**Kick-off: controller for a magnetically levitated turbomolecular pump**

Our 3,000 l/s class pumps run on etch and deposition tools. Each needs a rack unit that floats, drives, brakes and monitors its rotor. We expect 1,500 a year. Uptime sells this product: it is premium, and price comes second.

**The pump.** Three-phase motor, 27,600 rpm at 460 Hz. The rotor then stores about 330 kJ. There are five controlled axes with ten magnets, 2 A peak each, and inductive gap sensors.

**The rack**
- Half-rack space, 3U high, panel at most 222 mm wide, four M4 threads on 198 x 120.65 mm. A shelf carries the weight.
- Some racks have a 196 x 118 mm cut-out instead, centred on those threads.
- At most 480 mm behind the panel, cables excluded.
- At most 7 kg; one technician lifts it in at arm's length.
- Other units stand close on both sides. Air is free behind, and above within the 3U.
- 0 to 40 °C, dry, no process gas. Surfaces are wiped with alcohol.

**Connections**
- 200 to 240 VAC, at most 1.5 kVA.
- Existing cables: MIL-DTL-5015 shell 18 for mains and motor, MIL-DTL-26482 shell 22 with 55 contacts for the bearings, a 34-way remote plug and D-sub 9 serial. Round plugs are pushed home with up to 100 N.
- Local start, stop, readout and a service port at the front.

**Safety and service**
- If the mains fails at full speed, the rotor must stay floating until it is slow enough to land. This may not depend on anything with a shelf life.
- Full speed to rest within 40 minutes.
- No 12 mm finger reaches live or moving parts. Touchable metal is within 0.1 ohm of earth.
- Stored voltage is under 60 V five minutes after switch-off.
- Fuses and wearing items are reached by removing one cover at most.

We have our own assembly, test, machining and sheet-metal shops, and regular suppliers of castings, mouldings, extrusions, circuit boards, cables, finishes and catalogue parts.

# The design

## What the rotor demands

The hard case is a mains failure at 27,600 rpm. The bearings draw up to 48 V x 1.25 A = 60 W. Two 820 µF bus capacitors at 283 V hold 66 J, about one second of floating. A battery for half an hour would need 30 Wh, but it ages, which the brief rules out.

The rotor itself holds 330 kJ. So the 48 V and 24 V converters hang on the motor's DC bus. When the mains goes, the motor generates into that bus and the rotor pays for its own levitation.

The same bus takes the braking energy. A transistor switches in two 1,500 ohm resistors at 380 V. The highest normal bus voltage is 240 V x 1.1 x 1.414 = 373 V, so they stay off in ordinary running. Together they take 2 x 380² / 1500 = 193 W, and 330 kJ / 193 W is about 29 minutes.

## Two floors in a half-rack

The cut-out sets the section. The body is 194 mm wide and 111 mm high, and the cover's legs bring it to 194.6 mm.

The control, supply, amplifier and inverter boards cover about 108,000 mm². The floor offers about 74,000 mm², so one layer cannot hold them. A steel deck on 24 mm pillars makes a second floor. The control board, which reads the gap sensors, lies alone beneath it, screened from the switching circuits. The supply board, both sinks and the filter stand on top. The amplifier board sits 45 mm above the front of the supply board.

## Air from the top front to the back

Neighbours block the sides, and the display and keys fill the front. Air therefore enters 72 slots at the front end of the cover and leaves through a fan at the back.

The rear connectors leave 84 mm between their two columns, so a 92 mm fan does not fit and an 80 mm one does. It sits outside the rear wall on four screws.

I estimate 0.7 m³/min, which carries 13.5 W/K. Normal losses of about 70 W warm the air by 5 K. Braking adds 14 K, so the brake sink stands last, just before the fan. At the inlet end it would preheat everything else.

## Two sinks, two shapes

The power module, brake transistor and rectifier share a 140 mm length of extruded 6063 with five fins. Their leads are soldered into the boards. I allow 25 W here.

The brake sink needs far more surface in 70 mm of length. It has 23 fins, 0.8 mm thick and 52 mm deep, with 2.4 mm gaps. That is too deep and narrow for ordinary extrusion, so the fins are skived from bar. At an estimated 0.25 K/W, 193 W lifts the base 48 K above 45 °C air, to 93 °C, with the resistors near 100 °C. A 110 °C thermostat drops the inrush relay without help from the processor, and a PTC resistor then throttles the mains. It cannot stop heat that comes from the rotor, so the control must cut braking when the fan fails; this is to be tested.

## The sheet-metal case

At 1,500 a year, turret punching and a press brake need no dedicated dies. Each folded piece keeps one thickness and an inside radius equal to it, with reliefs where bends meet.

- **Chassis and deck:** 1.2 mm galvanised steel. They carry the weight, and the deck takes the earth leads.
- **Rear panel:** 1.5 mm galvanised steel. Aluminium of that thickness would bend three times as far under a plug. Two deck tabs back the panel, with a screw within 32 mm of each round socket's centre.
- **Cover and sides:** 1.5 mm aluminium. In steel they would add about 1.35 kg to an estimated 6.1 kg and break the 7 kg limit.
- **Front panel and fascia:** 2 mm aluminium. The fascia hides the screws that hold the panel to the chassis.

The rear panel is separate from the chassis. In a one-piece tray the control board could not drop straight onto its standoffs, because its two rear sockets stand through the rear wall.

The rear panel has masked screw seats and its own earth wire to the deck.

## Bought parts and boards

The connectors follow the pump's cables. The inverter is a 600 V, 18 A three-phase module. The mains passes a 10 A two-pole rocker breaker and a filter.

An 8 mH choke smooths the bus charging current. It weighs 0.88 kg, so its four screws go through the supply board into standoffs on the deck. An active power-factor stage would draw a cleaner current, but it adds another full-power switching converter and its heat. I choose the choke; its harmonics stay open.

The five boards are FR4 from a board supplier. The overlay, display window, labels and the insulating sheet under the supply board are die-cut.

## Order of assembly

1. Press nuts, studs and standoffs into the sheet pieces. Fit feet, front panel and fascia to the chassis.
2. Screw in the control board with its two rear sockets.
3. Build the deck with its sinks, inverter board and filter, lower it onto the pillars, then fit the supply board.
4. Fit the wired rear panel, earth wires, fan and guard.
5. Fit the amplifier board, then the sides, cover and labels.

## Check against the brief

- **Half-rack, 3U:** met. The panel is 210 mm wide, its holes match the 198 x 120.65 mm threads, and panel and feet together are 131 mm high in 133.35 mm.
- **Cut-out 196 x 118 mm:** fits on nominal sizes with the feet unscrewed. Clearance is 0.7 mm a side, but only 0.4 mm over the cover's screw heads, so it is to be tested with coated parts. Without feet the underside hangs 10.5 mm above a shelf set at foot height, so these racks need a spacer there.
- **Depth 480 mm:** met, 434 mm to the fan's screw heads.
- **Mass 7 kg:** estimated 6.1 kg, to be weighed.
- **Input 1.5 kVA:** not shown. The rated 1,300 W takes 6.5 A at 200 V, and the third harmonic of about 2.8 A makes that 7.1 A, or 1.42 kVA. Phase shift and higher harmonics are still to be added; above 7.5 A, the drive's power must come down.
- **460 Hz, five axes, ten magnets at 2 A:** one amplifier per magnet; to be tested on a pump.
- **Floating through mains loss:** no battery is used, but the electrolytic bus capacitors age too; their storage and working life must be worked out and put to the buyer. To be tested from full speed.
- **Stop in 40 minutes:** 29 minutes by calculation, to be tested.
- **0 to 40 °C:** to be tested. Only 11 mm is free above the slots within 3U, and the airflow is an estimate.
- **Existing cables:** the connector types match. The mains and motor flanges stand only 2 mm from the fan, so the room to turn their plugs' coupling rings is to be tested.
- **100 N plug push:** to be tested on the rear panel.
- **Local controls and service port:** met: seven keys, six lamps, a display and an RS-232 socket.
- **12 mm finger:** met. Slots are 4 mm wide and the guard's rings leave 5.7 mm.
- **Earth 0.1 ohm:** to be tested on every painted piece. Only the rear panel has bare screw seats; the cover, sides and front panel need them too.
- **Under 60 V in five minutes:** missed after a switch-off at speed, because the rotor keeps the bus charged while it slows. With the rotor at rest, the bleed resistor should take about four; to be tested. Before release, all parts above 60 V under the top cover need a fixed insulating guard that leaves the fan plug and touch-proof fuse holders within reach, and the buyer must agree to count the five minutes from standstill, since the rotor floats on that voltage. The model that follows lacks the guard and these holders; the guard's effect on the airflow is to be tested.
- **Service behind one cover:** fuses are under the top cover. The fan unscrews from outside, but its plug is on the control board, reached through a notch in the deck. That reach is to be tested.
- **Alcohol wiping:** powder coat, polyester film and a polycarbonate display window; to be tested.
- **Uptime:** not shown; the fan's life in 45 °C air is to be worked out.
- **Price:** not costed.

Three weak spots remain. The third harmonic is about 2.8 A by estimate, over the 2.3 A of IEC 61000-3-2 class A, so the buyer must say whether any site applies that limit; such a site needs an external filter. The RS-232 port is not isolated, so the panel board needs an isolator before release. The case is not sealed, so dust collects: the slots need vacuuming, and so do the brake sink's fins, from behind with the fan off.

design.py (build123d, millimetres) builds the pieces and their assembly, and ends with product, the parts list, where each made piece names the folder of its shop programs. Its other words: bodies: what moves as one, the first standing still; joins: how the copies of a body hold; joints: a tree, each at 0 in the pose drawn; holds_by: the pair that keeps a setting, or hand, or load; order: each copy with the way it comes from, and how far; show: about six seconds of the product at work; stands: false if it is held, hung or bolted down; mounted: what a wall, door or bench holds; yearly: how many are made in a year; spec: the ratings, loads, sizes and flows of such a product; harnesses: wires and cables with their ends, holds and runs, cut to length. Part 1 of 2:

FILE: design.py
"""Half-rack controller for a magnetically levitated turbomolecular pump.

Sizes are in the case's frame: x from the back of the front panel rearward, y across, z up from the underside.
"""
from itertools import count, cycle, product as grid
from math import sqrt

from build123d import *


# Case
LENGTH, WIDTH, HEIGHT = 403, 194, 111
SKIN, STEEL, BACK = 1.5, 1.2, 1.5  # thickness and inside bend radius of covers, inner sheets and rear panel
INSIDE, CEILING, FLOOR = WIDTH / 2 - SKIN, HEIGHT - SKIN, SKIN + STEEL
FLANGE, FLANGE_HEIGHT, TOP_FLANGE, LIP, RELIEF, PLAY = 20, 100, 14.5, 16, 3, 0.3
COVER_WIDTH, COVER_LEG, SEAM, HOOK = WIDTH + 2 * PLAY, 20, 0.5, 8.5
SIDE_TOP = HEIGHT - COVER_LEG - SEAM
RIM, RIM_LENGTH, RIM_X = 15, 312, 180  # the side panels' top edge is folded inward
SLOT, SLOT_PITCH, SLOT_COUNT, SLOT_FIELD_X = (20, 4), (7.2, 22), (9, 8), 45.5
TOP_SCREWS = [(8, 0), (392, 49.5)]
TAB_Y, TAB_WIDTH, TAB_RELIEF = 47, 22, 2
COVER_SCREWS = list(grid((10, LENGTH - 10), (100,)))  # (x, z) on both sides
SIDE_SCREWS = [*grid((10, LENGTH - 10), (20, 76)), *grid((75, LENGTH / 2, LENGTH - 75), (11,))]
FEET, FOOT, FOOT_SEAT = list(grid((40, 360), (-78, 78))), 12, 5.3
CLEAR = {2.5: 2.7, 3: 3.4, 4: 4.5}  # holes by thread size
CLINCH = {3: 4.2, 4: 5.4}
STANDOFF = {3: 4.2, 4: 7.1}
COUNTERSINK = 5.6
FILM = 0.2
CAUTION, CAUTIONS = (26, 80), [*[(95 + 30.5 * k, 0) for k in range(3)], (370, 49.5), (370, -49.5)]
VOLTAGE_LABEL, VOLTAGE_AT = (37, 88), (332, 45.5)
FUSE_LABEL, FUSE_AT = (29, 64), (337.5, -57.5)

# Front: points are (u, v), to the right and up from its middle
PANEL, FASCIA, PLATE = (210, 130), (182, 126), 2
RACK_ROWS = 120.65  # EIA-310: the outer holes of 3U
RACK_HOLES = list(grid((-99, 99), (-RACK_ROWS / 2, RACK_ROWS / 2)))
PANEL_WINDOW, PANEL_BOARD, PANEL_STANDOFF = (160, 82), (156, 78), 12
PANEL_SCREWS, FASCIA_STUDS = list(grid((-86, 86), (-45, 45))), list(grid((-86, 86), (-28, 28)))
PANEL_HOLES = [*grid((-73, 73), (-34, 34)), *grid((-20, 20), (-34,)), (36, 34)]
DISPLAY_AT, DISPLAY_WINDOW, DISPLAY_VIEW = (-28, 12), (73, 26), (65, 16)
DISPLAY_POSTS, LENS, LENS_THICKNESS = list(grid((-37.5, 37.5), (-15.5, 15.5))), (72, 25), 0.5
KEYS, KEY_CAP, KEY_HOLE, KEY_TRAVEL = [(20 * k, -21) for k in range(-3, 4)], 10, 11.5, 0.3
KEY_NAMES = ["start", "stop", "reset", "select", "up", "down", "set"]
LAMPS, LAMP_HOLE = [(24, 29 - 7 * k) for k in range(6)], 4
RS232_AT, RS232_WINDOW = (54, 18), (32, 13.5)

# Rear: points are (y, z)
FAN_AT, FAN, FAN_DEPTH, FAN_PITCH, FAN_BORE = (-5, 66.5), 80, 25, 71.5, 76
LEAD_STRUT = -15  # angle of the strut that carries the leads
GUARD_WIRE, GUARD_RINGS = 1.6, [16.5 + 14.5 * k for k in range(5)]
SWITCH_AT, SWITCH_WINDOW, SWITCH_PITCH, SWITCH_DEPTH, ROCK = (-69, 90.5), (30, 14.5), 38, 32, 20
SWITCH_TABS = list(grid((-12, 12), (-5, 5)))
MAINS_AT, MOTOR_AT, BEARING_AT = (-64.5, 57.5), (54.5, 64), (72.5, 25)
SHELL_18 = dict(flange=35, pitch=27, barrel=28.6, tail=25.4, insert=19.5)  # MIL-DTL-5015; its thread, 1-1/8-18 UNEF, is drawn plain
SHELL_22 = dict(flange=39.7, pitch=31.8, barrel=34.9, tail=31.8, insert=28, bayonets=3)  # MIL-DTL-26482
RECEPTACLES = [(MAINS_AT, SHELL_18), (MOTOR_AT, SHELL_18), (BEARING_AT, SHELL_22)]
SHELL_FLANGE, SHELL_FRONT, SHELL_TAIL, KEYWAYS = 3, 19, 14, (0, 105, 140, 215, 265)
MAINS_PINS = list(grid((-3.4, 3.4), repeat=2))
MOTOR_PINS = [*grid((-6, 0, 6), (2.4, -2.4)), *grid((-2.5, 2.5), (6, -6))]
BEARING_PINS = [(3.3 * (i + j / 2), 3.3 * j * sqrt(3) / 2) for j, i in grid(range(-4, 5), repeat=2) if i * i + i * j + j * j < 16]
PLUG_AT, PLUG_HOLE = (79.5, 92.5), 22
BUSH_AT, BUSH_HOLE, BUSH_SLOT = (39, 42.4), 6, (18, 2)  # a slot behind the fan joins it to the fan's bore
REMOTE_AT, REMOTE_WINDOW = (-60.5, 13.6), (54.5, 20)
RS485_AT, RS485_WINDOW, DSUB_PITCH = (-9.7, 14.4), (33.5, 17), 25  # IEC 60807-3 shell E
REMOTE_PITCH, SOCKET_FOOT, SOCKET_SETBACK, RS485_SETBACK = 49, 2.4, 14, 5  # both sockets are screwed down through the board
EARTH_AT, EARTH_WINDOW, DECK_SCREWS = (-83, 33.5), 13, [(-71.5, 33.5), (45, 33.5)]

# Inside: outlines are (x0, x1, y0, y1)
PILLAR, PILLARS = 24, [(146, -75), (146, 75), (303, -50), (325, 75)]
DECK_Z = SKIN + PILLAR
DECK_TOP = DECK_Z + STEEL
DECK_FRONT, DECK_END, DECK_SIDE, DECK_LIP = 30, LENGTH - BACK, 94, 10
DECK_WINDOW, DECK_NOTCH = (108, 166, 4, 66), (338, LENGTH, 54, DECK_SIDE)
DECK_TABS = [(-91, -47, 14.5), (38.5, 51.5, 12.5)]  # from y, to y, height
BRIDGE, BRIDGES = (18, 4, 3), [(65, 50), (322, 85), (156, 85), (378, 42)]
EARTH_STUDS = [(364, -46), (330, 48), (330, 62)]
REAR_STUD = (LENGTH - 10, 88)  # (x, z) on the rear panel's right flange
FILTER_AT, FILTER, FILTER_BASE, FILTER_PITCH, FILTER_TABS = (330, -68), (40, 45, 28), 60, 52, 18
BRAKE_SINK, BRAKE_SINK_HEIGHT, BRAKE_FOOT_PITCH = (323, 393, 15, 25), 76, 58  # its base stands on edge; its fins lie across the fan's bore
BRAKE_FIN, BRAKE_FIN_PITCH, BRAKE_FIN_HEIGHT, BRAKE_FINS = 0.8, 3.2, 52, 23
RESISTORS, THERMOSTAT_AT = list(grid((342, 374), (70,))), (380, 39)  # (x, z) on that base
RESISTOR, RESISTOR_BASE, RESISTOR_PITCH = (30, 26, 12), 48, 39
CHOKE_AT, CHOKE_CORE, CHOKE_COIL, CHOKE_PITCH = (251, -29), (66, 30, 55), (44, 50, 33), (56, 42)
CHOKE_PINS = [(-10, 21), (10, 21)]
PCB, SUPPLY_PCB, BOARD_HOLE, PILLAR_HOLE, DRIVER_HOLE = 1.6, 2, 3.2, 10, 6.5
CONTROL, CONTROL_HOLES, CONTROL_STANDOFF = (108, LENGTH - 8, -90, 90), list(grid((134, 250, 370), (-66, 0, 66))), 5
SUPPLY, SUPPLY_SCREWS, DECK_STANDOFF = (30, 296, -91, -2), list(grid((223, 279), (-85,))), 10
BEARING, BEARING_HOLES, LONG_SPACER = (26, 140, -90, 90), list(grid((36, 134), (-85, -8, 76))), 45
INVERTER, SHORT_SPACER, TIE_AT, TIE_HOLE = (170, 310, 0, 90), 10, (305, 19), 4
SINK, SINK_HEIGHT, SINK_WALL, FIN, FIN_GAP, FIN_HEIGHT = (170, 310, 0, 78), 35, 6, 2.4, 9, 27
CHANNELS = [SINK[2] + SINK_WALL + FIN_GAP / 2 + k * (FIN + FIN_GAP) for k in range(6)]
SINK_FEET = list(grid((185, 295), (SINK[2] + SINK_WALL / 2, SINK[3] - SINK_WALL / 2)))
INVERTER_HOLES = list(grid((175, 305), (CHANNELS[0], CHANNELS[5])))
MODULE_AT, MODULE, MODULE_PITCH = (240, CHANNELS[2]), (44.4, 22, 5.4), 38
BRAKE_AT, BRAKE = (276, CHANNELS[4]), (16, 21, 5)
RECTIFIER_AT, RECTIFIER, RECTIFIER_REACH = (199, 50), (30, 20, 4.6), 7  # (x, z) on the sink's left wall
RECTIFIER_LEADS = (-12.5, -2.5, 5, 12.5)  # plus, mains, mains, minus
THERMISTOR_AT = (240, 48)  # (x, z) on its right wall
SINK_TOP, BRAKE_SINK_TOP = DECK_TOP + SINK_HEIGHT, DECK_TOP + BRAKE_SINK_HEIGHT
CONTROL_Z, SUPPLY_Z, INVERTER_Z = SKIN + CONTROL_STANDOFF, DECK_Z + DECK_STANDOFF - SUPPLY_PCB, SINK_TOP + SHORT_SPACER
BEARING_Z = DECK_Z + DECK_STANDOFF + LONG_SPACER
WASHER, LUG, EAR, INSULATOR = 0.8, 0.8, 1, 0.5  # toothed washers are drawn as plain rings

# Pin-outs of the cables between the boards
AXES = ["X1", "Y1", "X2", "Y2", "Z"]
MAGNETS = [axis + side for axis in AXES for side in "PM"]
COIL_PINS = [f"{magnet}_{end}" for end in "AB" for magnet in MAGNETS]
ROTOR_PINS = ["SPEED", "HALL_U", "HALL_V", "HALL_W"]
SENSOR_PINS = ["SENSOR_5V", "GND", *ROTOR_PINS, "PUMP_HEAT", "GND", *[net for axis in AXES for net in (f"GAP_{axis}P", f"GAP_{axis}M", "GND")], "SCREEN"]
AMPLIFIER_PINS = ["GND", "GND", "ENABLE", "RAIL", *[f"{signal}_{magnet}" for magnet in MAGNETS for signal in ("PWM", "AMPS")], "GND", "GND"]
SUPPLY_PINS = "GND +24V RELAY_PULL RELAY_FEED LINE_PULSE".split()
INVERTER_PINS = "GND +24V SINK_HEAT VOLTS_N VOLTS_P AMPS_N AMPS_P FAULT BRAKE UL UH VL VH WL WH GND".split()
PANEL_PINS = "+5V GND SCL SDA TXD RXD".split()
FAN_PINS = ["+24V", "GND", "FAN_PULSE"]

AFT, FORE, RIGHT, LEFT, UP, DOWN = (1, 0, 0), (-1, 0, 0), (0, 1, 0), (0, -1, 0), (0, 0, 1), (0, 0, -1)
REAR = Plane.YZ.offset(LENGTH)
FRONT = Plane((0, 0, HEIGHT / 2), x_dir=LEFT, z_dir=FORE)
KEYBOARD = FRONT.offset(2 * PLATE - PANEL_STANDOFF)
POSE = Pos(0, 0, PANEL[0] / 2) * Rot(90, 0, 0)
CUT = Mode.SUBTRACT


def pair(at, pitch):
    return [(at[0] + side * pitch / 2, at[1]) for side in (-1, 1)]


def square(at, pitch):
    return [(at[0] + i * pitch / 2, at[1] + j * pitch / 2) for i, j in grid((-1, 1), repeat=2)]


def about(at, offsets):
    return [(at[0] + u, at[1] + v) for u, v in offsets]


def middle(outline):
    return (outline[0] + outline[1]) / 2, (outline[2] + outline[3]) / 2


def size(outline):
    return outline[1] - outline[0], outline[3] - outline[2]


FAN_SCREWS, SWITCH_SCREWS = square(FAN_AT, FAN_PITCH), pair(SWITCH_AT, SWITCH_PITCH)
SHELL_SCREWS = [point for at, shell in RECEPTACLES for point in square(at, shell["pitch"])]
FILTER_SCREWS, RESISTOR_SCREWS = pair(FILTER_AT, FILTER_PITCH), [(x, z + side * RESISTOR_PITCH / 2) for x, z in RESISTORS for side in (-1, 1)]
BRAKE_FEET, BUSH_SLOT_AT = pair(middle(BRAKE_SINK), BRAKE_FOOT_PITCH), (BUSH_AT[0] - BUSH_SLOT[0] / 2, BUSH_AT[1])
CHOKE_FEET = list(grid(*[(-pitch / 2, pitch / 2) for pitch in CHOKE_PITCH]))
CHOKE_SCREWS, DISPLAY_SCREWS = about(CHOKE_AT, CHOKE_FEET), about(DISPLAY_AT, DISPLAY_POSTS)
POWER_SCREWS = [*pair(MODULE_AT, MODULE_PITCH), BRAKE_AT]
RS232_LOCKS = pair(RS232_AT, DSUB_PITCH)
REMOTE_LOCKS, RS485_LOCKS = ([(LENGTH - SOCKET_SETBACK, y) for y, _ in pair(*socket)] for socket in ((REMOTE_AT, REMOTE_PITCH), (RS485_AT, DSUB_PITCH)))
DECK_POSTS = [(x, y) for x, y in BEARING_HOLES if y > SUPPLY[3]]
SUPPLY_HOLES = [point for point in BEARING_HOLES if point not in DECK_POSTS] + SUPPLY_SCREWS + CHOKE_SCREWS
CHASSIS_NUTS = [point for point in SIDE_SCREWS + COVER_SCREWS if point[0] < LENGTH - FLANGE]
REAR_NUTS = [point for point in SIDE_SCREWS + COVER_SCREWS if point not in CHASSIS_NUTS]
REAR_WINDOWS = [(SWITCH_AT, SWITCH_WINDOW), (REMOTE_AT, REMOTE_WINDOW), (RS485_AT, RS485_WINDOW)]
# Round holes of each sheet: (diameter, points)
FLOOR_HOLES = [(CLINCH[3], FEET), (STANDOFF[3], CONTROL_HOLES + REMOTE_LOCKS + RS485_LOCKS), (STANDOFF[4], PILLARS)]
WALL_HOLES = [(CLINCH[3], PANEL_SCREWS), (CLEAR[3], FASCIA_STUDS)]
FRONT_HOLES = [(CLEAR[4], RACK_HOLES), (CLEAR[3], FASCIA_STUDS)]
OVERLAY_HOLES = [(KEY_HOLE, KEYS), (LAMP_HOLE, LAMPS)]
FASCIA_HOLES = [*OVERLAY_HOLES, (3, FASCIA_STUDS), (STANDOFF[3], PANEL_HOLES)]
DECK_HOLES = [(CLEAR[4], PILLARS + BRAKE_FEET), (STANDOFF[3], SUPPLY_HOLES + DECK_POSTS), (CLINCH[3], FILTER_SCREWS), (CLEAR[3], SINK_FEET), (4, EARTH_STUDS)]
INSULATOR_HOLES = [(5, SUPPLY_HOLES), (PILLAR_HOLE, PILLARS[:1])]
REAR_HOLES = [(CLINCH[4], FAN_SCREWS), (CLINCH[3], SHELL_SCREWS), (CLEAR[3], SWITCH_SCREWS + DECK_SCREWS), (BUSH_HOLE, [BUSH_AT]),
              (EARTH_WINDOW, [EARTH_AT]), (PLUG_HOLE, [PLUG_AT]), *[(shell["tail"] + 0.6, [at]) for at, shell in RECEPTACLES], (FAN_BORE, [FAN_AT])]


# Features, each added to the part that is being built

def pad(sides, z0, z1, at=((0, 0),), plane=Plane.XY, radius=0, mode=Mode.ADD):
    """Rectangles, extruded from z0 to z1 over a plane."""
    with BuildSketch(plane.offset(z0)) as sketch, Locations(*at):
        RectangleRounded(*sides, radius) if radius else Rectangle(*sides)
    extrude(sketch.sketch, z1 - z0, mode=mode)


def boss(diameter, z0, z1, at=((0, 0),), plane=Plane.XY, mode=Mode.ADD):
    """Circles, extruded from z0 to z1 over a plane."""
    with BuildSketch(plane.offset(z0)) as sketch, Locations(*at):
        Circle(diameter / 2)
    extrude(sketch.sketch, z1 - z0, mode=mode)


def hexagon(flats, height):
    with BuildSketch() as sketch:
        RegularPolygon(flats / 2, 6, major_radius=False)
    extrude(sketch.sketch, height)


def pierce(holes, z0, z1, plane=Plane.XY):
    for diameter, points in holes:
        boss(diameter, z0, z1, points, plane, CUT)


def flange(corner, back, leg, width, reach, t=STEEL):
    """A right-angle bend and its leg; corner is the middle of the outer mould line, back points into the plate."""
    with BuildSketch(Plane(corner, x_dir=back, z_dir=Vector(back).cross(Vector(leg)))) as section:
        Polygon((0, 0), (4 * t, 0), (4 * t, t), (t, t), (t, reach), (0, reach), align=None)
        fillet(section.vertices().sort_by_distance((t, t, 0))[0], t)
        fillet(section.vertices().sort_by_distance((0, 0, 0))[0], 2 * t)
    extrude(section.sketch, width / 2, both=True)


def seats(points, z, plane=Plane.XY, flip=False):
    """Places at height z over a plane, looking along its normal or against it."""
    return [plane.location * Pos(*point, z) * Rot(180 * flip, 0, 0) for point in points]


def both_sides(points, y, flip=False):
    return seats(points, y, Plane.XZ, flip) + seats(points, -y, Plane.XZ, not flip)


def brake_seats(points, height=0):
    """Places over the bare face of the brake sink."""
    return seats(points, -BRAKE_SINK[3] - height, Plane.XZ, True)


# Made pieces

def make_chassis():
    with BuildPart() as part:
        floor = (RELIEF, DECK_END - PLAY, RELIEF - INSIDE, INSIDE - RELIEF)
        pad(size(floor), SKIN, FLOOR, [middle(floor)])
        flange((0, 0, SKIN), AFT, UP, size(floor)[1], CEILING - RELIEF - SKIN)
        flange((0, 0, CEILING), DOWN, AFT, size(floor)[1], TOP_FLANGE)
        for side in (-1, 1):
            flange((LENGTH / 2, side * INSIDE, SKIN), (0, -side, 0), UP, LENGTH - 2 * (FLANGE + RELIEF), LIP)
            flange((0, side * INSIDE, HEIGHT / 2), (0, -side, 0), AFT, FLANGE_HEIGHT, FLANGE)
        pad(PANEL_WINDOW, -STEEL, 0, plane=FRONT, mode=CUT)
        pierce(WALL_HOLES, -STEEL, 0, FRONT)
        pierce(FLOOR_HOLES, SKIN, FLOOR)
        boss(CLINCH[3], -INSIDE, INSIDE, CHASSIS_NUTS, Plane.XZ, CUT)
        boss(CLINCH[4], CEILING - STEEL, CEILING, TOP_SCREWS[:1], mode=CUT)
    return part.part


def make_rear_panel():
    with BuildPart() as part:
        pad((2 * (INSIDE - RELIEF), CEILING - SKIN - 2 * PLAY), -BACK, 0, [(0, HEIGHT / 2)], REAR)
        pad((TAB_WIDTH + 2 * TAB_RELIEF, 2 * RELIEF), -BACK, 0, [(TAB_Y, CEILING)], REAR, mode=CUT)
        flange((LENGTH, TAB_Y, CEILING), DOWN, FORE, TAB_WIDTH, FLANGE, BACK)
        for side in (-1, 1):
            flange((LENGTH, side * INSIDE, HEIGHT / 2), (0, -side, 0), FORE, FLANGE_HEIGHT, FLANGE, BACK)
        for at, window in [*REAR_WINDOWS, (BUSH_SLOT_AT, BUSH_SLOT)]:
            pad(window, -BACK, 0, [at], REAR, mode=CUT)
        pierce(REAR_HOLES, -BACK, 0, REAR)
        boss(CLINCH[3], -INSIDE, INSIDE, REAR_NUTS, Plane.XZ, CUT)
        boss(4, -INSIDE, 0, [REAR_STUD], Plane.XZ, CUT)
        boss(CLINCH[4], CEILING - BACK, CEILING, TOP_SCREWS[1:], mode=CUT)
    return part.part


def make_deck():
    side, (span, strap, rise) = DECK_SIDE - RELIEF, BRIDGE
    with BuildPart() as part:
        plate = (DECK_FRONT, DECK_END - RELIEF, -side, side)
        pad(size(plate), DECK_Z, DECK_TOP, [middle(plate)])
        for opening in (DECK_WINDOW, DECK_NOTCH):
            pad(size(opening), DECK_Z, DECK_TOP, [middle(opening)], mode=CUT)
        for way in (-1, 1):
            flange(((DECK_FRONT + DECK_NOTCH[0]) / 2, way * DECK_SIDE, DECK_Z), (0, -way, 0), UP, DECK_NOTCH[0] - DECK_FRONT, DECK_LIP)
        for y0, y1, height in DECK_TABS:
            flange((DECK_END, (y0 + y1) / 2, DECK_Z), FORE, UP, y1 - y0, height)
        pierce(DECK_HOLES, DECK_Z, DECK_TOP)
        pierce([(CLINCH[3], DECK_SCREWS), (CLINCH[4], [EARTH_AT])], -BACK - STEEL, -BACK, REAR)
        pad((span, strap), DECK_Z, DECK_TOP, BRIDGES, mode=CUT)
        arch = [(-span / 2, 0), (rise - span / 2, rise), (span / 2 - rise, rise), (span / 2, 0)]
        with BuildSketch(*[Plane((x, y, DECK_Z), x_dir=AFT, z_dir=LEFT) for x, y in BRIDGES]):
            Polygon(*arch, *[(x, z + STEEL) for x, z in reversed(arch)], align=None)
        extrude(amount=strap / 2, both=True)
    return part.part


def make_cover():
    with BuildPart() as part:
        pad((LENGTH, COVER_WIDTH - 4 * SKIN), CEILING, HEIGHT, [(LENGTH / 2, 0)])
        for side in (-1, 1):
            flange((LENGTH / 2, side * COVER_WIDTH / 2, HEIGHT), (0, -side, 0), DOWN, LENGTH, COVER_LEG, SKIN)
        with BuildSketch(Plane.XY.offset(CEILING)), Locations((SLOT_FIELD_X, 0)), GridLocations(*SLOT_PITCH, *SLOT_COUNT):
            SlotOverall(*SLOT, rotation=90)
        extrude(amount=SKIN, mode=CUT)
        boss(CLEAR[4], CEILING, HEIGHT, TOP_SCREWS, mode=CUT)
        with Locations(*both_sides(COVER_SCREWS, COVER_WIDTH / 2)):
            CounterSinkHole(CLEAR[3] / 2, COUNTERSINK / 2, SKIN, 90)
    return part.part


def make_side_panel():
    with BuildPart() as part:
        flange((LENGTH / 2, -WIDTH / 2, 0), RIGHT, UP, LENGTH, SIDE_TOP, SKIN)
        pad((RIM_LENGTH + 2 * TAB_RELIEF, 6 * SKIN), INSIDE, WIDTH / 2, [(RIM_X, SIDE_TOP)], Plane.XZ, mode=CUT)
        flange((RIM_X, -WIDTH / 2, SIDE_TOP), DOWN, RIGHT, RIM_LENGTH, RIM, SKIN)
        pad((LENGTH, SKIN), WIDTH / 2 - HOOK, WIDTH / 2 - 2 * SKIN, [(LENGTH / 2, SKIN / 2)], Plane.XZ)
        with Locations(*seats(SIDE_SCREWS, WIDTH / 2, Plane.XZ)):
            CounterSinkHole(CLEAR[3] / 2, COUNTERSINK / 2, SKIN, 90)
    return part.part


def make_front_panel():
    with BuildPart() as part:
        pad(PANEL, 0, PLATE)
        pad(PANEL_WINDOW, 0, PLATE, mode=CUT)
        pierce(FRONT_HOLES, 0, PLATE)
        with Locations(*seats(PANEL_SCREWS, PLATE)):
            CounterSinkHole(CLEAR[3] / 2, COUNTERSINK / 2, PLATE, 90)
    return part.part


def make_fascia():
    with BuildPart() as part:
        pad(FASCIA, 0, PLATE)
        pad(DISPLAY_WINDOW, 0, PLATE, [DISPLAY_AT], mode=CUT)
        pad(RS232_WINDOW, 0, PLATE, [RS232_AT], mode=CUT)
        pierce(FASCIA_HOLES, 0, PLATE)
    return part.part


def make_overlay():
    with BuildPart() as part:
        pad(FASCIA, 0, FILM, radius=1)
        pad(DISPLAY_VIEW, 0, FILM, [DISPLAY_AT], radius=1, mode=CUT)
        pad(RS232_WINDOW, 0, FILM, [RS232_AT], radius=1, mode=CUT)
        pierce(OVERLAY_HOLES, 0, FILM)
    return part.part


def make_label(sides):
    with BuildPart() as part:
        pad(sides, 0, FILM, radius=1)
    return part.part


def make_lens():
    with BuildPart() as part:
        pad(LENS, 0, LENS_THICKNESS, radius=1)
    return part.part


def flat_plate(outline, thickness, holes):
    """A board or film about its own middle, from an outline and holes in the case's frame."""
    with BuildPart() as part:
        pad(size(outline), 0, thickness, radius=1)
        pierce(holes, 0, thickness, Plane(-Vector(middle(outline))))
    return part.part


def make_insulator():
    return flat_plate(SUPPLY, INSULATOR, INSULATOR_HOLES)


def make_supply_board():
    return flat_plate(SUPPLY, SUPPLY_PCB, [(BOARD_HOLE, SUPPLY_HOLES), (PILLAR_HOLE, PILLARS[:1])])


def make_inverter_board():
    return flat_plate(INVERTER, PCB, [(BOARD_HOLE, INVERTER_HOLES), (DRIVER_HOLE, POWER_SCREWS), (TIE_HOLE, [TIE_AT])])


def make_bearing_board():  # the amplifier board
    return flat_plate(BEARING, PCB, [(BOARD_HOLE, BEARING_HOLES)])


def make_control_board():
    return flat_plate(CONTROL, PCB, [(BOARD_HOLE, CONTROL_HOLES + REMOTE_LOCKS + RS485_LOCKS), (PILLAR_HOLE, PILLARS)])


def make_panel_board():
    with BuildPart() as part:
        pad(PANEL_BOARD, 0, PCB, radius=1)
        pierce([(BOARD_HOLE, PANEL_HOLES + RS232_LOCKS), (CLEAR[2.5], DISPLAY_SCREWS)], 0, PCB)
    return part.part


# Tapped M3 holes of the sink: (places, thread depth)
SINK_TAPS = [(seats(INVERTER_HOLES + POWER_SCREWS, SINK_TOP), SINK_WALL), (seats(SINK_FEET, DECK_TOP, flip=True), 11),
             (seats([RECTIFIER_AT], -SINK[2], Plane.XZ) + seats([THERMISTOR_AT], -SINK[3], Plane.XZ, True), SINK_WALL)]


def sink_profile():
    width, centre, root = size(SINK)[1], middle(SINK)[1], SINK_TOP - SINK_WALL
    with BuildSketch() as profile:
        with Locations((centre, DECK_TOP)):
            Rectangle(width, SINK_HEIGHT, align=(Align.CENTER, Align.MIN))
            Rectangle(width - 2 * SINK_WALL, SINK_HEIGHT - SINK_WALL, align=(Align.CENTER, Align.MIN), mode=CUT)
        with Locations((centre, root)), GridLocations(FIN + FIN_GAP, 0, len(CHANNELS) - 1, 1):
            Rectangle(FIN, FIN_HEIGHT, align=(Align.CENTER, Align.MAX))
        fillet(profile.vertices(), 1)
    return profile.sketch


def make_heat_sink():
    with BuildPart() as part:
        extrude(Plane.YZ.offset(SINK[0]) * sink_profile(), size(SINK)[0], dir=AFT)
        for places, depth in SINK_TAPS:
            with Locations(*places):
                Hole(1.5, depth)
    return part.part


# Tapped holes of the brake sink: (places, thread, depth)
BRAKE_TAPS = [(seats(BRAKE_FEET, DECK_TOP, flip=True), 4, 8), (brake_seats([*RESISTOR_SCREWS, THERMOSTAT_AT]), 3, 6)]


def make_brake_sink():
    with BuildPart() as part:
        pad(size(BRAKE_SINK), DECK_TOP, BRAKE_SINK_TOP, [middle(BRAKE_SINK)])
        with BuildSketch(Plane.XZ.offset(-BRAKE_SINK[2])), Locations((middle(BRAKE_SINK)[0], BRAKE_SINK_TOP - BRAKE_FIN / 2)):
            with GridLocations(0, BRAKE_FIN_PITCH, 1, BRAKE_FINS, align=(Align.CENTER, Align.MAX)):
                Rectangle(size(BRAKE_SINK)[0], BRAKE_FIN)
        extrude(amount=BRAKE_FIN_HEIGHT)
        for places, thread, depth in BRAKE_TAPS:
            with Locations(*places):
                Hole(thread / 2, depth)
    return part.part


# Bought units

def make_fan():
    corners = square((0, 0), FAN_PITCH)
    with BuildPart() as part:
        with BuildSketch(Plane.XZ):
            Polygon((0, 0), (46, 0), (46, 4), (40.5, 10), (40.5, 15), (46, 21), (46, FAN_DEPTH), (0, FAN_DEPTH), align=None)
        revolve()
        pad((FAN, FAN), 0, FAN_DEPTH, mode=Mode.INTERSECT)
        for z in (0, FAN_DEPTH - 4):
            pad((FAN, FAN), z, z + 4, radius=4)
        boss(8, 0, FAN_DEPTH, corners)
        with BuildSketch(), PolarLocations(45, 4, 45):  # corner ribs
            Rectangle(10, 2)
        extrude(amount=FAN_DEPTH)
        boss(FAN_BORE, 0, FAN_DEPTH, mode=CUT)
        with BuildPart(mode=CUT):  # the outlet flares into the corners
            with Locations((0, 0, FAN_DEPTH - 3.5)):
                Cone(FAN_BORE / 2 - 1, 44, 7)
            pad((FAN - 3, FAN - 3), 0, FAN_DEPTH, mode=Mode.INTERSECT)
        with BuildSketch(Plane.XY.offset(FAN_DEPTH)):  # motor plate and struts
            Circle(18)
            with PolarLocations(28, 2, LEAD_STRUT + 120, 240):
                Rectangle(25, 4)
            with PolarLocations(41, 1, LEAD_STRUT + 240):
                Rectangle(7, 4)
            with PolarLocations(28, 1, LEAD_STRUT):
                Rectangle(24, 9)
        extrude(amount=-4)
        with BuildSketch(Plane.XY.offset(FAN_DEPTH)), PolarLocations(30, 1, LEAD_STRUT):  # channel for the leads
            Rectangle(30, 7)
        extrude(amount=-3, mode=CUT)
        boss(CLEAR[4], 0, FAN_DEPTH, corners, mode=CUT)
        boss(8, 6, FAN_DEPTH)
    return part.part


def make_fan_rotor():
    with BuildPart() as blade:
        for radius, chord, pitch in ((15, 18, 55), (35.5, 26, 36)):
            with BuildSketch(Plane.YZ.offset(radius)), Locations((0, 11)):
                Rectangle(chord, 1.2, rotation=pitch)
        loft()
    with BuildPart() as part:
        boss(35, 2, 20)
        with PolarLocations(0, 7):
            add(blade.part)
        boss(8.1, 6, 20, mode=CUT)
    return part.part


def make_guard():
    r, eye, reach = GUARD_WIRE / 2, 3.1, FAN_PITCH / 2
    with BuildPart() as part:
        end = reach - eye / sqrt(2)
        with BuildLine(Plane.XY.offset(r)) as rib:
            FilletPolyline((end, end), (0, 0), (end, -end), radius=9)
        with BuildSketch(Plane(rib.line @ 0, z_dir=rib.line % 0)):
            Circle(r - 0.05)
        sweep()
        mirror(about=Plane.YZ)
        with Locations(*seats(square((0, 0), FAN_PITCH), r)):
            Torus(eye, r)
        with Locations((0, 0, 2.5 * r)):
            for ring in GUARD_RINGS:
                Torus(ring / 2, r)
    return part.part


def make_switch():
    bezel = [side - 0.4 for side in SWITCH_WINDOW]
    with BuildPart() as part:
        pad((43, 19), -SWITCH_DEPTH, -BACK)
        pad(bezel, -BACK, 1)
        pad((26, 11), -8, 1, mode=CUT)
        boss(3, -9, 0, pair((0, 0), SWITCH_PITCH), mode=CUT)
        pad((6.3, 0.8), -SWITCH_DEPTH - 8, -SWITCH_DEPTH, SWITCH_TABS)
    return part.part


def make_rocker():
    with BuildPart() as part:
        with BuildSketch(Plane.XZ) as side:
            Polygon((-11, -3), (11, -3), (11.8, 4), (0, 3), (-11.8, 4), align=None, rotation=ROCK / 2)
            fillet(side.vertices(), 0.8)
        extrude(amount=5.45, both=True)
    return part.part


def make_shell(flange, pitch, barrel, tail, insert, bayonets=0):
    """Square flange, barrel with its key or keyways, and tail of a box receptacle."""
    with BuildPart() as part:
        pad((flange, flange), 0, SHELL_FLANGE, radius=3)
        boss(tail, 2 - SHELL_TAIL, 0)
        boss(barrel, 0, SHELL_FRONT)
        chamfer(part.edges().sort_by(Axis.Z)[-1], 0.8)
        boss(barrel - 4, SHELL_FLANGE + 2, SHELL_FRONT, mode=CUT)
        Hole(insert / 2)
        boss(3.2, 0, SHELL_FLANGE, square((0, 0), pitch), mode=CUT)
        if bayonets:
            with Locations((0, 0, SHELL_FRONT - 4)), PolarLocations(barrel / 2, bayonets, 30):
                Cylinder(1, 3, rotation=(0, 90, 0))
            for angle in KEYWAYS:
                pad((1.6 if angle else 3.2, 2), SHELL_FLANGE + 2, SHELL_FRONT, [(0, barrel / 2 - 2)], Plane.XY.rotated((0, 0, angle)), mode=CUT)
        else:
            pad((1.6, 2), 0, SHELL_FRONT - 1, [(0, barrel / 2 - 2)])
    return part.part


def make_pin_insert():
    with BuildPart() as part:
        boss(SHELL_18["insert"], -SHELL_TAIL, SHELL_FLANGE + 2)
        boss(1.6, 0, SHELL_FRONT - 4, MAINS_PINS)
    return part.part


def make_socket_insert(shell, bore, contacts):
    with BuildPart() as part:
        boss(shell["insert"], -SHELL_TAIL, SHELL_FRONT - 1.5)
        boss(bore, 9, SHELL_FRONT, contacts, mode=CUT)
    return part.part


def make_remote_socket():
    with BuildPart() as part:
        pad((43, 11), -22, -4)
        pad((32, 9), -4, 1, radius=0.8)
        for count, y, shift in ((12, 2.9, 0), (10, 0, -1.3), (12, -2.9, 0)):
            with Locations((shift, y, 1)), GridLocations(2.6, 0, count, 1):
                Hole(0.7, 4)
        pad((4, 1.8), -3, 1, [(15, 0)], mode=CUT)  # polarising notch
        pad((1, 10), -4, 0, pair((0, 0), 42))  # lock posts
        boss(3.4, -4, -1, pair((0, 0), 40))
        boss(1.8, -4, -1, pair((0, 0), 39), mode=CUT)
        sole = Plane((0, -5.5, -SOCKET_SETBACK), x_dir=AFT, z_dir=RIGHT)
        pad((REMOTE_PITCH + 7, 8), 0, SOCKET_FOOT, plane=sole)
        boss(BOARD_HOLE, 0, SOCKET_FOOT, pair((0, 0), REMOTE_PITCH), sole, CUT)
    return part.part


def d_shell(grow, z0, z1, mode=Mode.ADD):
    with BuildSketch(Plane.XY.offset(z0)) as outline:
        Trapezoid(17 + 2 * grow, 7.9 + 2 * grow, 80, rotation=180)
        fillet(outline.vertices(), 2.5 + grow)
    extrude(outline.sketch, z1 - z0, mode=mode)


def make_dsub(depth, angled=False):
    """D-sub 9 socket; its flange is at z = 0. The angled one has two feet, the straight one two threaded bushes."""
    with BuildPart() as part:
        pad((30.8, 12.6), -depth, 0)
        d_shell(0, 0, 6)
        for count, y in ((5, 1.42), (4, -1.42)):
            with Locations((0, y, 6)), GridLocations(2.77, 0, count, 1):
                Hole(0.55, 5)
        pad((5.6, 11), 0, 5, pair((0, 0), DSUB_PITCH))
        boss(2.6, 0, 5, pair((0, 0), DSUB_PITCH), mode=CUT)
        if angled:
            sole = Plane((0, -6.3, RS485_SETBACK - SOCKET_SETBACK), x_dir=AFT, z_dir=RIGHT)
            pad((7, 14), SOCKET_FOOT, 12.6, pair((0, 0), DSUB_PITCH), sole, mode=CUT)
            boss(BOARD_HOLE, 0, SOCKET_FOOT, pair((0, 0), DSUB_PITCH), sole, CUT)
        else:
            boss(3, -depth, -3, pair((0, 0), DSUB_PITCH), mode=CUT)
    return part.part


def make_dust_cap():
    with BuildPart() as part:
        d_shell(0.6, 1, 6.6)
        d_shell(-0.1, 1, 6, CUT)
    return part.part


def make_snap_plug(head, hole, bore=0):
    """A hole plug, or with a bore a slit snap bushing; its barb catches behind the rear panel."""
    r = hole / 2
    with BuildPart() as part:
        with BuildSketch(Plane.XZ):
            Polygon((0, 1.5), (0, -5), (r - 0.3, -5), (r + 0.4, -BACK), (r - 0.05, -BACK), (r - 0.05, 0),
                    (head / 2, 0), (head / 2, 0.7), (head / 2 - 1, 1.5), align=None)
        revolve()
        boss(bore or hole - 2.4, -5, 1.5 if bore else 0, mode=CUT)
        if bore:
            pad((head / 2, 0.5), -5, 1.5, [(0, head / 4)], mode=CUT)
    return part.part


def make_canned_unit(body, base, pitch, screw, tabs=0):
    """A case on a metal base with two ears: noise filter or brake resistor."""
    with BuildPart() as part:
        pad((base, 16), 0, EAR, radius=3)
        pad(body[:2], 0, body[2], radius=2)
        boss(CLEAR[screw], 0, EAR, pair((0, 0), pitch), mode=CUT)
        if tabs:
            pad((6.3, 0.8), body[2], body[2] + 8, square((0, 0), tabs))
    return part.part


def make_choke():
    width, _, height = CHOKE_CORE
    yoke, leg = (height - CHOKE_COIL[2]) / 2, width - CHOKE_PITCH[0]
    with BuildPart() as part:
        pad(CHOKE_CORE[:2], 0, height)
        pad(CHOKE_COIL[:2], yoke, height - yoke, radius=10)
        pad((4, 4), 0, yoke, CHOKE_PINS)  # the bobbin's pin posts
        pad((leg, CHOKE_COIL[1]), 0, EAR, pair((0, 0), CHOKE_PITCH[0]))
        boss(CLEAR[3], 0, EAR, CHOKE_FEET, mode=CUT)
    return part.part


def make_power_module():
    with BuildPart() as part:
        pad(MODULE[:2], 0, MODULE[2])
        pad((42, 27), 3, 3.5)
        pad((42, 1.8), 3, SHORT_SPACER, [(0, -12.6), (0, 12.6)])  # rows of leads
        boss(3.2, 0, MODULE[2], pair((0, 0), MODULE_PITCH), mode=CUT)
    return part.part


def make_brake_transistor():
    with BuildPart() as part:
        pad(BRAKE[:2], 0, BRAKE[2], [(0, -4.3)])
        for x in (-5.45, 0, 5.45):
            pad((2.2, 6), 2.4, 3, [(x, -17.2)])
            pad((2.2, 0.6), 2.4, SHORT_SPACER, [(x, -19.9)])
        boss(CLEAR[3], 0, BRAKE[2], mode=CUT)
    return part.part


def make_rectifier():
    drop = RECTIFIER_AT[1] - SUPPLY_Z - SUPPLY_PCB
    with BuildPart() as part:
        pad(RECTIFIER[:2], 0, RECTIFIER[2])
        for x in RECTIFIER_LEADS:  # leads, cranked away from the sink
            pad((2, 2), 2.4, 3, [(x, -11)])
            pad((2, 0.6), 2.4, RECTIFIER_REACH + 0.3, [(x, -11.7)])
            pad((2, drop - 12), RECTIFIER_REACH - 0.3, RECTIFIER_REACH + 0.3, [(x, -6 - drop / 2)])
        boss(CLEAR[3], 0, RECTIFIER[2], mode=CUT)
    return part.part


def make_lug_sensor():
    """Thermistor or thermostat in a ring lug."""
    with BuildPart() as part:
        pad((14, 7), 0, LUG, [(-3.5, 0)], radius=3)
        pad((8, 4), 0, 4, [(-10, 0)])
        boss(CLEAR[3], 0, LUG, mode=CUT)
    return part.part


def make_display():
    with BuildPart() as part:
        boss(5, 0, 2.5, DISPLAY_POSTS)
        pad((40.6, 2.5), 0, 2.5, [(-13, 15.5)])  # pin header
        pad((80, 36), 2.5, 4.1)
        pad((71, 24), 4.1, 11)
        boss(2.5, 0, 4.1, DISPLAY_POSTS, mode=CUT)
    return part.part


def make_key_switch():
    with BuildPart() as part:
        pad((12, 12), 0, 3.5)
        boss(6.1, 1.5, 3.5, mode=CUT)
    return part.part


def make_key():
    with BuildPart() as part:
        boss(6, 1.5 + KEY_TRAVEL, 7)
        boss(KEY_CAP, 7, PANEL_STANDOFF + 2)
        fillet(part.edges().sort_by(Axis.Z)[-1], 0.8)
    return part.part


def make_lamp():
    with BuildPart() as part:
        boss(4.5, 0, 8.5)
        boss(3, 8.5, PANEL_STANDOFF + 1.2)
        fillet(part.edges().sort_by(Axis.Z)[-1], 1.2)
    return part.part


def make_foot():
    with BuildPart() as part:
        Cone(9, 7.5, FOOT, align=(Align.CENTER, Align.CENTER, Align.MIN))
        with Locations((0, 0, FOOT)):
            CounterBoreHole(1.6, 4, FOOT - FOOT_SEAT)
    return part.part


# Fasteners

def cross_recess(d, top):
    for sides in ((d, d / 4), (d / 4, d)):
        pad(sides, top - 0.35 * d, top, mode=CUT)


def make_pan_screw(d, length):
    head, high = {2.5: (5, 2.1), 3: (5.6, 2.4), 4: (8, 3.1)}[d]
    with BuildPart() as part:
        boss(head, 0, high)
        fillet(part.edges().sort_by(Axis.Z)[-1], high / 2)
        boss(d, -length, 0)
        cross_recess(d, high)
    return part.part


def make_flat_screw():
    with BuildPart() as part:
        Cone(1.5, COUNTERSINK / 2, COUNTERSINK / 2 - 1.5, align=(Align.CENTER, Align.CENTER, Align.MAX))
        boss(5, -6, 0, mode=Mode.INTERSECT)
        boss(3, -6, 0)
        cross_recess(3, 0)
    return part.part


def make_clinch_nut(d):
    body, high = {3: (6.3, 1.5), 4: (7.9, 2)}[d]
    with BuildPart() as part:
        boss(body, 0, high)
        boss(CLINCH[d], -0.9, 0)
        Hole(d / 2)
    return part.part


def make_sleeve(outside, bore, length):
    """Standoff, washer or, without a bore, stud."""
    with BuildPart() as part:
        boss(outside, 0, length)
        if bore:
            Hole(bore / 2)
    return part.part


def make_nut(d):
    with BuildPart() as part:
        hexagon({3: 5.5, 4: 7}[d], 0.8 * d)
        Hole(d / 2)
    return part.part


def make_spacer(length):
    with BuildPart() as part:
        hexagon(5.5, length)
        boss(3, -6, 0)
        boss(3, length - 7, length, mode=CUT)
    return part.part


def earth_seats(height):
    return seats(EARTH_STUDS, DECK_TOP + height) + seats([REAR_STUD], BACK - INSIDE + height, Plane.XZ)


# Where each fastener sits, by what it is pressed into or what it holds
FASTENERS = {
    "Clinch nut M3": {
        "Chassis": both_sides(CHASSIS_NUTS, INSIDE - STEEL, True) + seats(FEET, FLOOR) + seats(PANEL_SCREWS, -STEEL, FRONT, True),
        "Rear panel": both_sides(REAR_NUTS, INSIDE - BACK, True) + seats(SHELL_SCREWS, -BACK, REAR, True),
        "Deck": seats(FILTER_SCREWS, DECK_Z, flip=True) + seats(DECK_SCREWS, -BACK - STEEL, REAR, True)},
    "Clinch nut M4": {
        "Chassis": seats(TOP_SCREWS[:1], CEILING - STEEL, flip=True),
        "Rear panel": seats(TOP_SCREWS[1:], CEILING - BACK, flip=True) + seats(FAN_SCREWS, -BACK, REAR, True),
        "Deck": seats([EARTH_AT], -BACK - STEEL, REAR, True)},
    "Standoff M3x5": {"Chassis": seats(CONTROL_HOLES + REMOTE_LOCKS + RS485_LOCKS, SKIN)},
    "Standoff M4x24": {"Chassis": seats(PILLARS, SKIN)},
    "Standoff M3x8": {"Deck": seats(SUPPLY_HOLES, DECK_Z)},
    "Standoff M3x10": {"Deck": seats(DECK_POSTS, DECK_Z)},
    "Standoff M3x12": {"Fascia": seats(PANEL_HOLES, 2 * PLATE, FRONT, True)},
    "Stud M3": {"Fascia": seats(FASCIA_STUDS, 2 * PLATE, FRONT, True)},
    "Earth stud": {"Deck": seats(EARTH_STUDS, DECK_Z), "Rear panel": seats([REAR_STUD], -INSIDE, Plane.XZ)},
    "Screw M2.5x5": {"display": seats(DISPLAY_SCREWS, -PCB, KEYBOARD, True)},
    "Screw M3x6": {
        "control": seats(CONTROL_HOLES, CONTROL_Z + PCB),
        "supply": seats(SUPPLY_SCREWS, SUPPLY_Z + SUPPLY_PCB),
        "brake": brake_seats(RESISTOR_SCREWS, EAR) + brake_seats([THERMOSTAT_AT], LUG),
        "RS232": seats(RS232_LOCKS, -PCB, KEYBOARD, True),
        "inverter": seats(INVERTER_HOLES, INVERTER_Z + PCB),
        "bearing": seats(BEARING_HOLES, BEARING_Z + PCB),
        "panel": seats(PANEL_HOLES, -PCB, KEYBOARD, True),
        "filter": seats(FILTER_SCREWS, DECK_TOP + EAR),
        "thermistor": seats([THERMISTOR_AT], -SINK[3] - LUG, Plane.XZ, True),
        "switch": seats(SWITCH_SCREWS, 0, REAR),
        "rear": seats(DECK_SCREWS, WASHER, REAR)},
    "Screw M3x8": {
        "feet": seats(FEET, SKIN - FOOT_SEAT, flip=True),
        "sink": seats(SINK_FEET, DECK_Z, flip=True),
        "choke": seats(CHOKE_SCREWS, SUPPLY_Z + SUPPLY_PCB + EAR),
        "sockets": seats(REMOTE_LOCKS + RS485_LOCKS, CONTROL_Z + PCB + SOCKET_FOOT),
        "shells": seats(SHELL_SCREWS, SHELL_FLANGE, REAR)},
    "Screw M3x10": {
        "power": seats(POWER_SCREWS[:2], SINK_TOP + MODULE[2]) + seats([BRAKE_AT], SINK_TOP + BRAKE[2]),
        "rectifier": seats([RECTIFIER_AT], RECTIFIER[2] - SINK[2], Plane.XZ)},
    "Screw M4x8": {"deck": seats(PILLARS, DECK_TOP), "cover": seats(TOP_SCREWS, HEIGHT), "brake": seats(BRAKE_FEET, DECK_Z, flip=True)},
    "Screw M4x35": {"fan": seats(FAN_SCREWS, FAN_DEPTH + GUARD_WIRE + 2 * WASHER, REAR)},
    "Earth screw": {"earth": seats([EARTH_AT], 2 * WASHER - BACK, REAR)},  # its two washers lift a lug clear of the painted rim
    "Countersunk screw": {
        "front": seats(PANEL_SCREWS, PLATE, FRONT),
        "sides": both_sides(SIDE_SCREWS, WIDTH / 2),
        "cover": both_sides(COVER_SCREWS, COVER_WIDTH / 2)},
    "Washer": {"fan": seats(FAN_SCREWS, FAN_DEPTH + GUARD_WIRE, REAR), "terminal": seats([EARTH_AT], WASHER - BACK, REAR)},
    "Toothed washer": {
        "earth": earth_seats(LUG),
        "terminal": seats([EARTH_AT], -BACK, REAR),
        "fan": seats(FAN_SCREWS, FAN_DEPTH + GUARD_WIRE + WASHER, REAR)},
    "Toothed washer M3": {"rear": seats(DECK_SCREWS, 0, REAR)},
    "Nut M4": {"earth": earth_seats(LUG + WASHER)},
    "Nut M3": {"fascia": seats(FASCIA_STUDS, -STEEL, FRONT, True)},
    "Short spacer": {"inverter": seats(INVERTER_HOLES, SINK_TOP)},
    "Long spacer": {"supply": seats(BEARING_HOLES, DECK_Z + DECK_STANDOFF)},
}


def placed(places, shape):
    return [POSE * place * shape for place in places]


def fitted(piece, shape):
    return placed(sum(FASTENERS[piece].values(), []), shape)


if __name__ == "__main__":
    rear, front, keyboard, flank = (POSE * plane.location for plane in (REAR, FRONT, KEYBOARD, Plane.XZ))
    side_panel = make_side_panel()
    assembly = Compound(children=[
        POSE * make_chassis(),  # Chassis-1
        POSE * make_rear_panel(),  # Rear panel-1
        POSE * make_deck(),  # Deck-1
        POSE * make_cover(),  # Cover-1
        POSE * side_panel,  # Side panel-1
        POSE * Pos(LENGTH, 0) * Rot(Z=180) * side_panel,  # Side panel-2
        front * make_front_panel(),  # Front panel-1
        front * Pos(Z=PLATE) * make_fascia(),  # Fascia-1
        front * Pos(Z=2 * PLATE) * make_overlay(),  # Overlay-1
        front * Pos(*DISPLAY_AT, 2 * PLATE - LENS_THICKNESS) * make_lens(),  # Display window-1
        *placed(seats(CAUTIONS, HEIGHT), make_label(CAUTION)),  # Caution label
        POSE * Pos(*VOLTAGE_AT, HEIGHT) * make_label(VOLTAGE_LABEL),  # Voltage label-1
        POSE * Pos(*FUSE_AT, HEIGHT) * make_label(FUSE_LABEL),  # Warning label-1
        POSE * make_heat_sink(),  # Heat sink-1
        POSE * make_brake_sink(),  # Brake sink-1
        POSE * Pos(*middle(SUPPLY), DECK_TOP) * make_insulator(),  # Insulator-1
        POSE * Pos(*middle(SUPPLY), SUPPLY_Z) * make_supply_board(),  # Supply board-1
        POSE * Pos(*middle(INVERTER), INVERTER_Z) * make_inverter_board(),  # Inverter board-1
        POSE * Pos(*middle(BEARING), BEARING_Z) * make_bearing_board(),  # Amplifier board-1
        POSE * Pos(*middle(CONTROL), CONTROL_Z) * make_control_board(),  # Control board-1
        keyboard * Pos(Z=-PCB) * make_panel_board(),  # Panel board-1
        POSE * Pos(*MODULE_AT, SINK_TOP) * make_power_module(),  # Power module-1
        POSE * Pos(*BRAKE_AT, SINK_TOP) * make_brake_transistor(),  # Brake transistor-1
        flank * Pos(*RECTIFIER_AT, -SINK[2]) * make_rectifier(),  # Rectifier-1
        flank * Pos(*THERMISTOR_AT, -SINK[3]) * Rot(X=180) * make_lug_sensor(),  # Thermistor-1
        *placed(brake_seats([THERMOSTAT_AT]), make_lug_sensor()),  # Thermostat
        POSE * Pos(*CHOKE_AT, SUPPLY_Z + SUPPLY_PCB) * make_choke(),  # Choke-1
        POSE * Pos(*FILTER_AT, DECK_TOP) * make_canned_unit(FILTER, FILTER_BASE, FILTER_PITCH, 3, FILTER_TABS),  # Noise filter-1
        *placed(brake_seats(RESISTORS), Rot(Z=90) * make_canned_unit(RESISTOR, RESISTOR_BASE, RESISTOR_PITCH, 3)),  # Brake resistor
        rear * Pos(FAN_AT) * make_fan(),  # Fan-1
        rear * Pos(FAN_AT) * make_fan_rotor(),  # Fan rotor-1
        rear * Pos(*FAN_AT, FAN_DEPTH) * make_guard(),  # Guard-1
        rear * Pos(SWITCH_AT) * make_switch(),  # Power switch-1
        rear * Pos(SWITCH_AT) * make_rocker(),  # Rocker-1
        rear * Pos(MAINS_AT) * make_shell(**SHELL_18),  # Mains inlet-1
        rear * Pos(MAINS_AT) * make_pin_insert(),  # Mains contacts-1
        rear * Pos(MOTOR_AT) * make_shell(**SHELL_18),  # Drive socket-1
        rear * Pos(MOTOR_AT) * make_socket_insert(SHELL_18, 2.4, MOTOR_PINS),  # Drive contacts-1
        rear * Pos(BEARING_AT) * make_shell(**SHELL_22),  # Levitation socket-1
        rear * Pos(BEARING_AT) * make_socket_insert(SHELL_22, 1.9, BEARING_PINS),  # Levitation contacts-1
        rear * Pos(REMOTE_AT) * make_remote_socket(),  # Remote socket-1
        rear * Pos(*RS485_AT, -RS485_SETBACK) * make_dsub(12, angled=True),  # RS485 socket-1
        rear * Pos(*RS485_AT, -RS485_SETBACK) * make_dust_cap(),  # Dust cap-1
        rear * Pos(PLUG_AT) * make_snap_plug(25.5, PLUG_HOLE),  # Blanking plug-1
        rear * Pos(BUSH_AT) * make_snap_plug(7.6, BUSH_HOLE, 4.2),  # Grommet-1
        keyboard * Pos(DISPLAY_AT) * make_display(),  # Display-1
        keyboard * Pos(*RS232_AT, 9) * make_dsub(9),  # RS232 socket-1
        *placed(seats(KEYS, 0, KEYBOARD), make_key_switch()),  # Key switch
        *placed(seats(KEYS, 0, KEYBOARD), make_key()),  # Key
        *placed(seats(LAMPS, 0, KEYBOARD), make_lamp()),  # Lamp
        *placed(seats(FEET, SKIN, flip=True), make_foot()),  # Foot
        *fitted("Clinch nut M3", make_clinch_nut(3)),  # Clinch nut M3
        *fitted("Clinch nut M4", make_clinch_nut(4)),  # Clinch nut M4
        *fitted("Standoff M3x5", make_sleeve(STANDOFF[3], 3, CONTROL_STANDOFF)),  # Standoff M3x5

        *fitted("Standoff M3x8", make_sleeve(STANDOFF[3], 3, DECK_STANDOFF - SUPPLY_PCB)),  # Standoff M3x8
        *fitted("Standoff M3x10", make_sleeve(STANDOFF[3], 3, DECK_STANDOFF)),  # Standoff M3x10
        *fitted("Standoff M3x12", make_sleeve(STANDOFF[3], 3, PANEL_STANDOFF)),  # Standoff M3x12
        *fitted("Standoff M4x24", make_sleeve(STANDOFF[4], 4, PILLAR)),  # Standoff M4x24
        *fitted("Stud M3", make_sleeve(3, 0, 10)),  # Stud M3
        *fitted("Earth stud", make_sleeve(4, 0, 10)),  # Earth stud
        *fitted("Screw M2.5x5", make_pan_screw(2.5, 5)),  # Screw M2.5x5
        *fitted("Screw M3x6", make_pan_screw(3, 6)),  # Screw M3x6
        *fitted("Screw M3x8", make_pan_screw(3, 8)),  # Screw M3x8
        *fitted("Screw M3x10", make_pan_screw(3, 10)),  # Screw M3x10
        *fitted("Screw M4x8", make_pan_screw(4, 8)),  # Screw M4x8
        *fitted("Screw M4x35", make_pan_screw(4, 35)),  # Screw M4x35
        *fitted("Earth screw", make_pan_screw(4, 8)),  # Earth screw
        *fitted("Countersunk screw", make_flat_screw()),  # Countersunk screw
        *fitted("Washer", make_sleeve(9, 4.3, WASHER)),  # Washer
        *fitted("Toothed washer", make_sleeve(8, 4.3, WASHER)),  # Toothed washer
        *fitted("Toothed washer M3", make_sleeve(6, 3.2, WASHER)),  # Toothed washer M3
        *fitted("Nut M4", make_nut(4)),  # Nut M4
        *fitted("Nut M3", make_nut(3)),  # Nut M3
        *fitted("Short spacer", make_spacer(SHORT_SPACER)),  # Short spacer
        *fitted("Long spacer", make_spacer(LONG_SPACER)),  # Long spacer
    ])


def point(x, y, z):
    return [x, -z, y + PANEL[0] / 2]


def way(direction):
    return [direction[0], -direction[2], direction[1]]


def copies(piece, use):
    """Names and places of the fasteners of one kind that serve one use."""
    every = [(key, place) for key, places in FASTENERS[piece].items() for place in places]
    return [(f"{piece}-{n}", place) for n, (key, place) in enumerate(every, 1) if key == use]


def numbered(piece, places):
    return [f"{piece}-{n + 1}" for n in range(len(places))]


def put(direction, *names, travel=130):
    return {"put": list(names), "from": way(direction), "travel": travel}


def fasten(piece, use, travel=12):
    """Steps that put fasteners in along their own axes."""
    by_axis = {}
    for name, place in copies(piece, use):
        by_axis.setdefault(tuple(round(c) for c in place.z_axis.direction), []).append(name)
    return [put(axis, *names, travel=travel) for axis, names in by_axis.items()]


def clinched(sheet):
    """A sheet piece, and the hardware that is pressed into it."""
    return [{"put": [f"{sheet}-1"]}, *[step for piece in FASTENERS for step in fasten(piece, sheet, 4)]]


def made(folder, material, finish):
    return {"folder": folder, "material": material, "finish": finish}


def bought(name, material, finish, grams, **more):
    return {"bought": name, "material": material, "finish": finish, "grams": grams, **more}


def m3(male, z0, z1, x=0):
    return {"male": male, "d": 3, "pitch": 0.5, "from": [x, 0, z0], "to": [x, 0, z1]}


def spacer(length):
    return bought(f"hexagon spacer M3 x {length}, male-female", "brass C360", "brass", round(length / 5),
                  threads=[m3(True, 0, -6), m3(False, length, length - 7)])


def plug(board, ref, exit=None, **more):
    return {"board": f"{board} board-1", "ref": ref, **({"exit": way(exit)} if exit else {}), **more}


def contacts(unit, by, out, names, places, n=1):
    """Named wire ends on a bought unit."""
    pins = {name: point(*place) for name, place in zip(names, places)}
    return {"on": f"{unit}-{n}", "by": by, "at": [sum(c) / len(pins) for c in zip(*pins.values())], "out": way(out), "pins": pins}


def cups(unit, at, names, offsets):
    return contacts(unit, "solder", FORE, names, [(LENGTH - SHELL_TAIL, at[0] + y, at[1] + z) for y, z in offsets])


def switch_tabs(tabs):
    return contacts("Power switch", "spade 6.3", FORE, "LN", [(LENGTH - SWITCH_DEPTH - 1, SWITCH_AT[0] + y, SWITCH_AT[1] + z) for y, z in tabs])


def filter_tabs(tabs):
    return contacts("Noise filter", "spade 6.3", UP, "LN", [(*tab, DECK_TOP + FILTER[2] + 1) for tab in tabs])
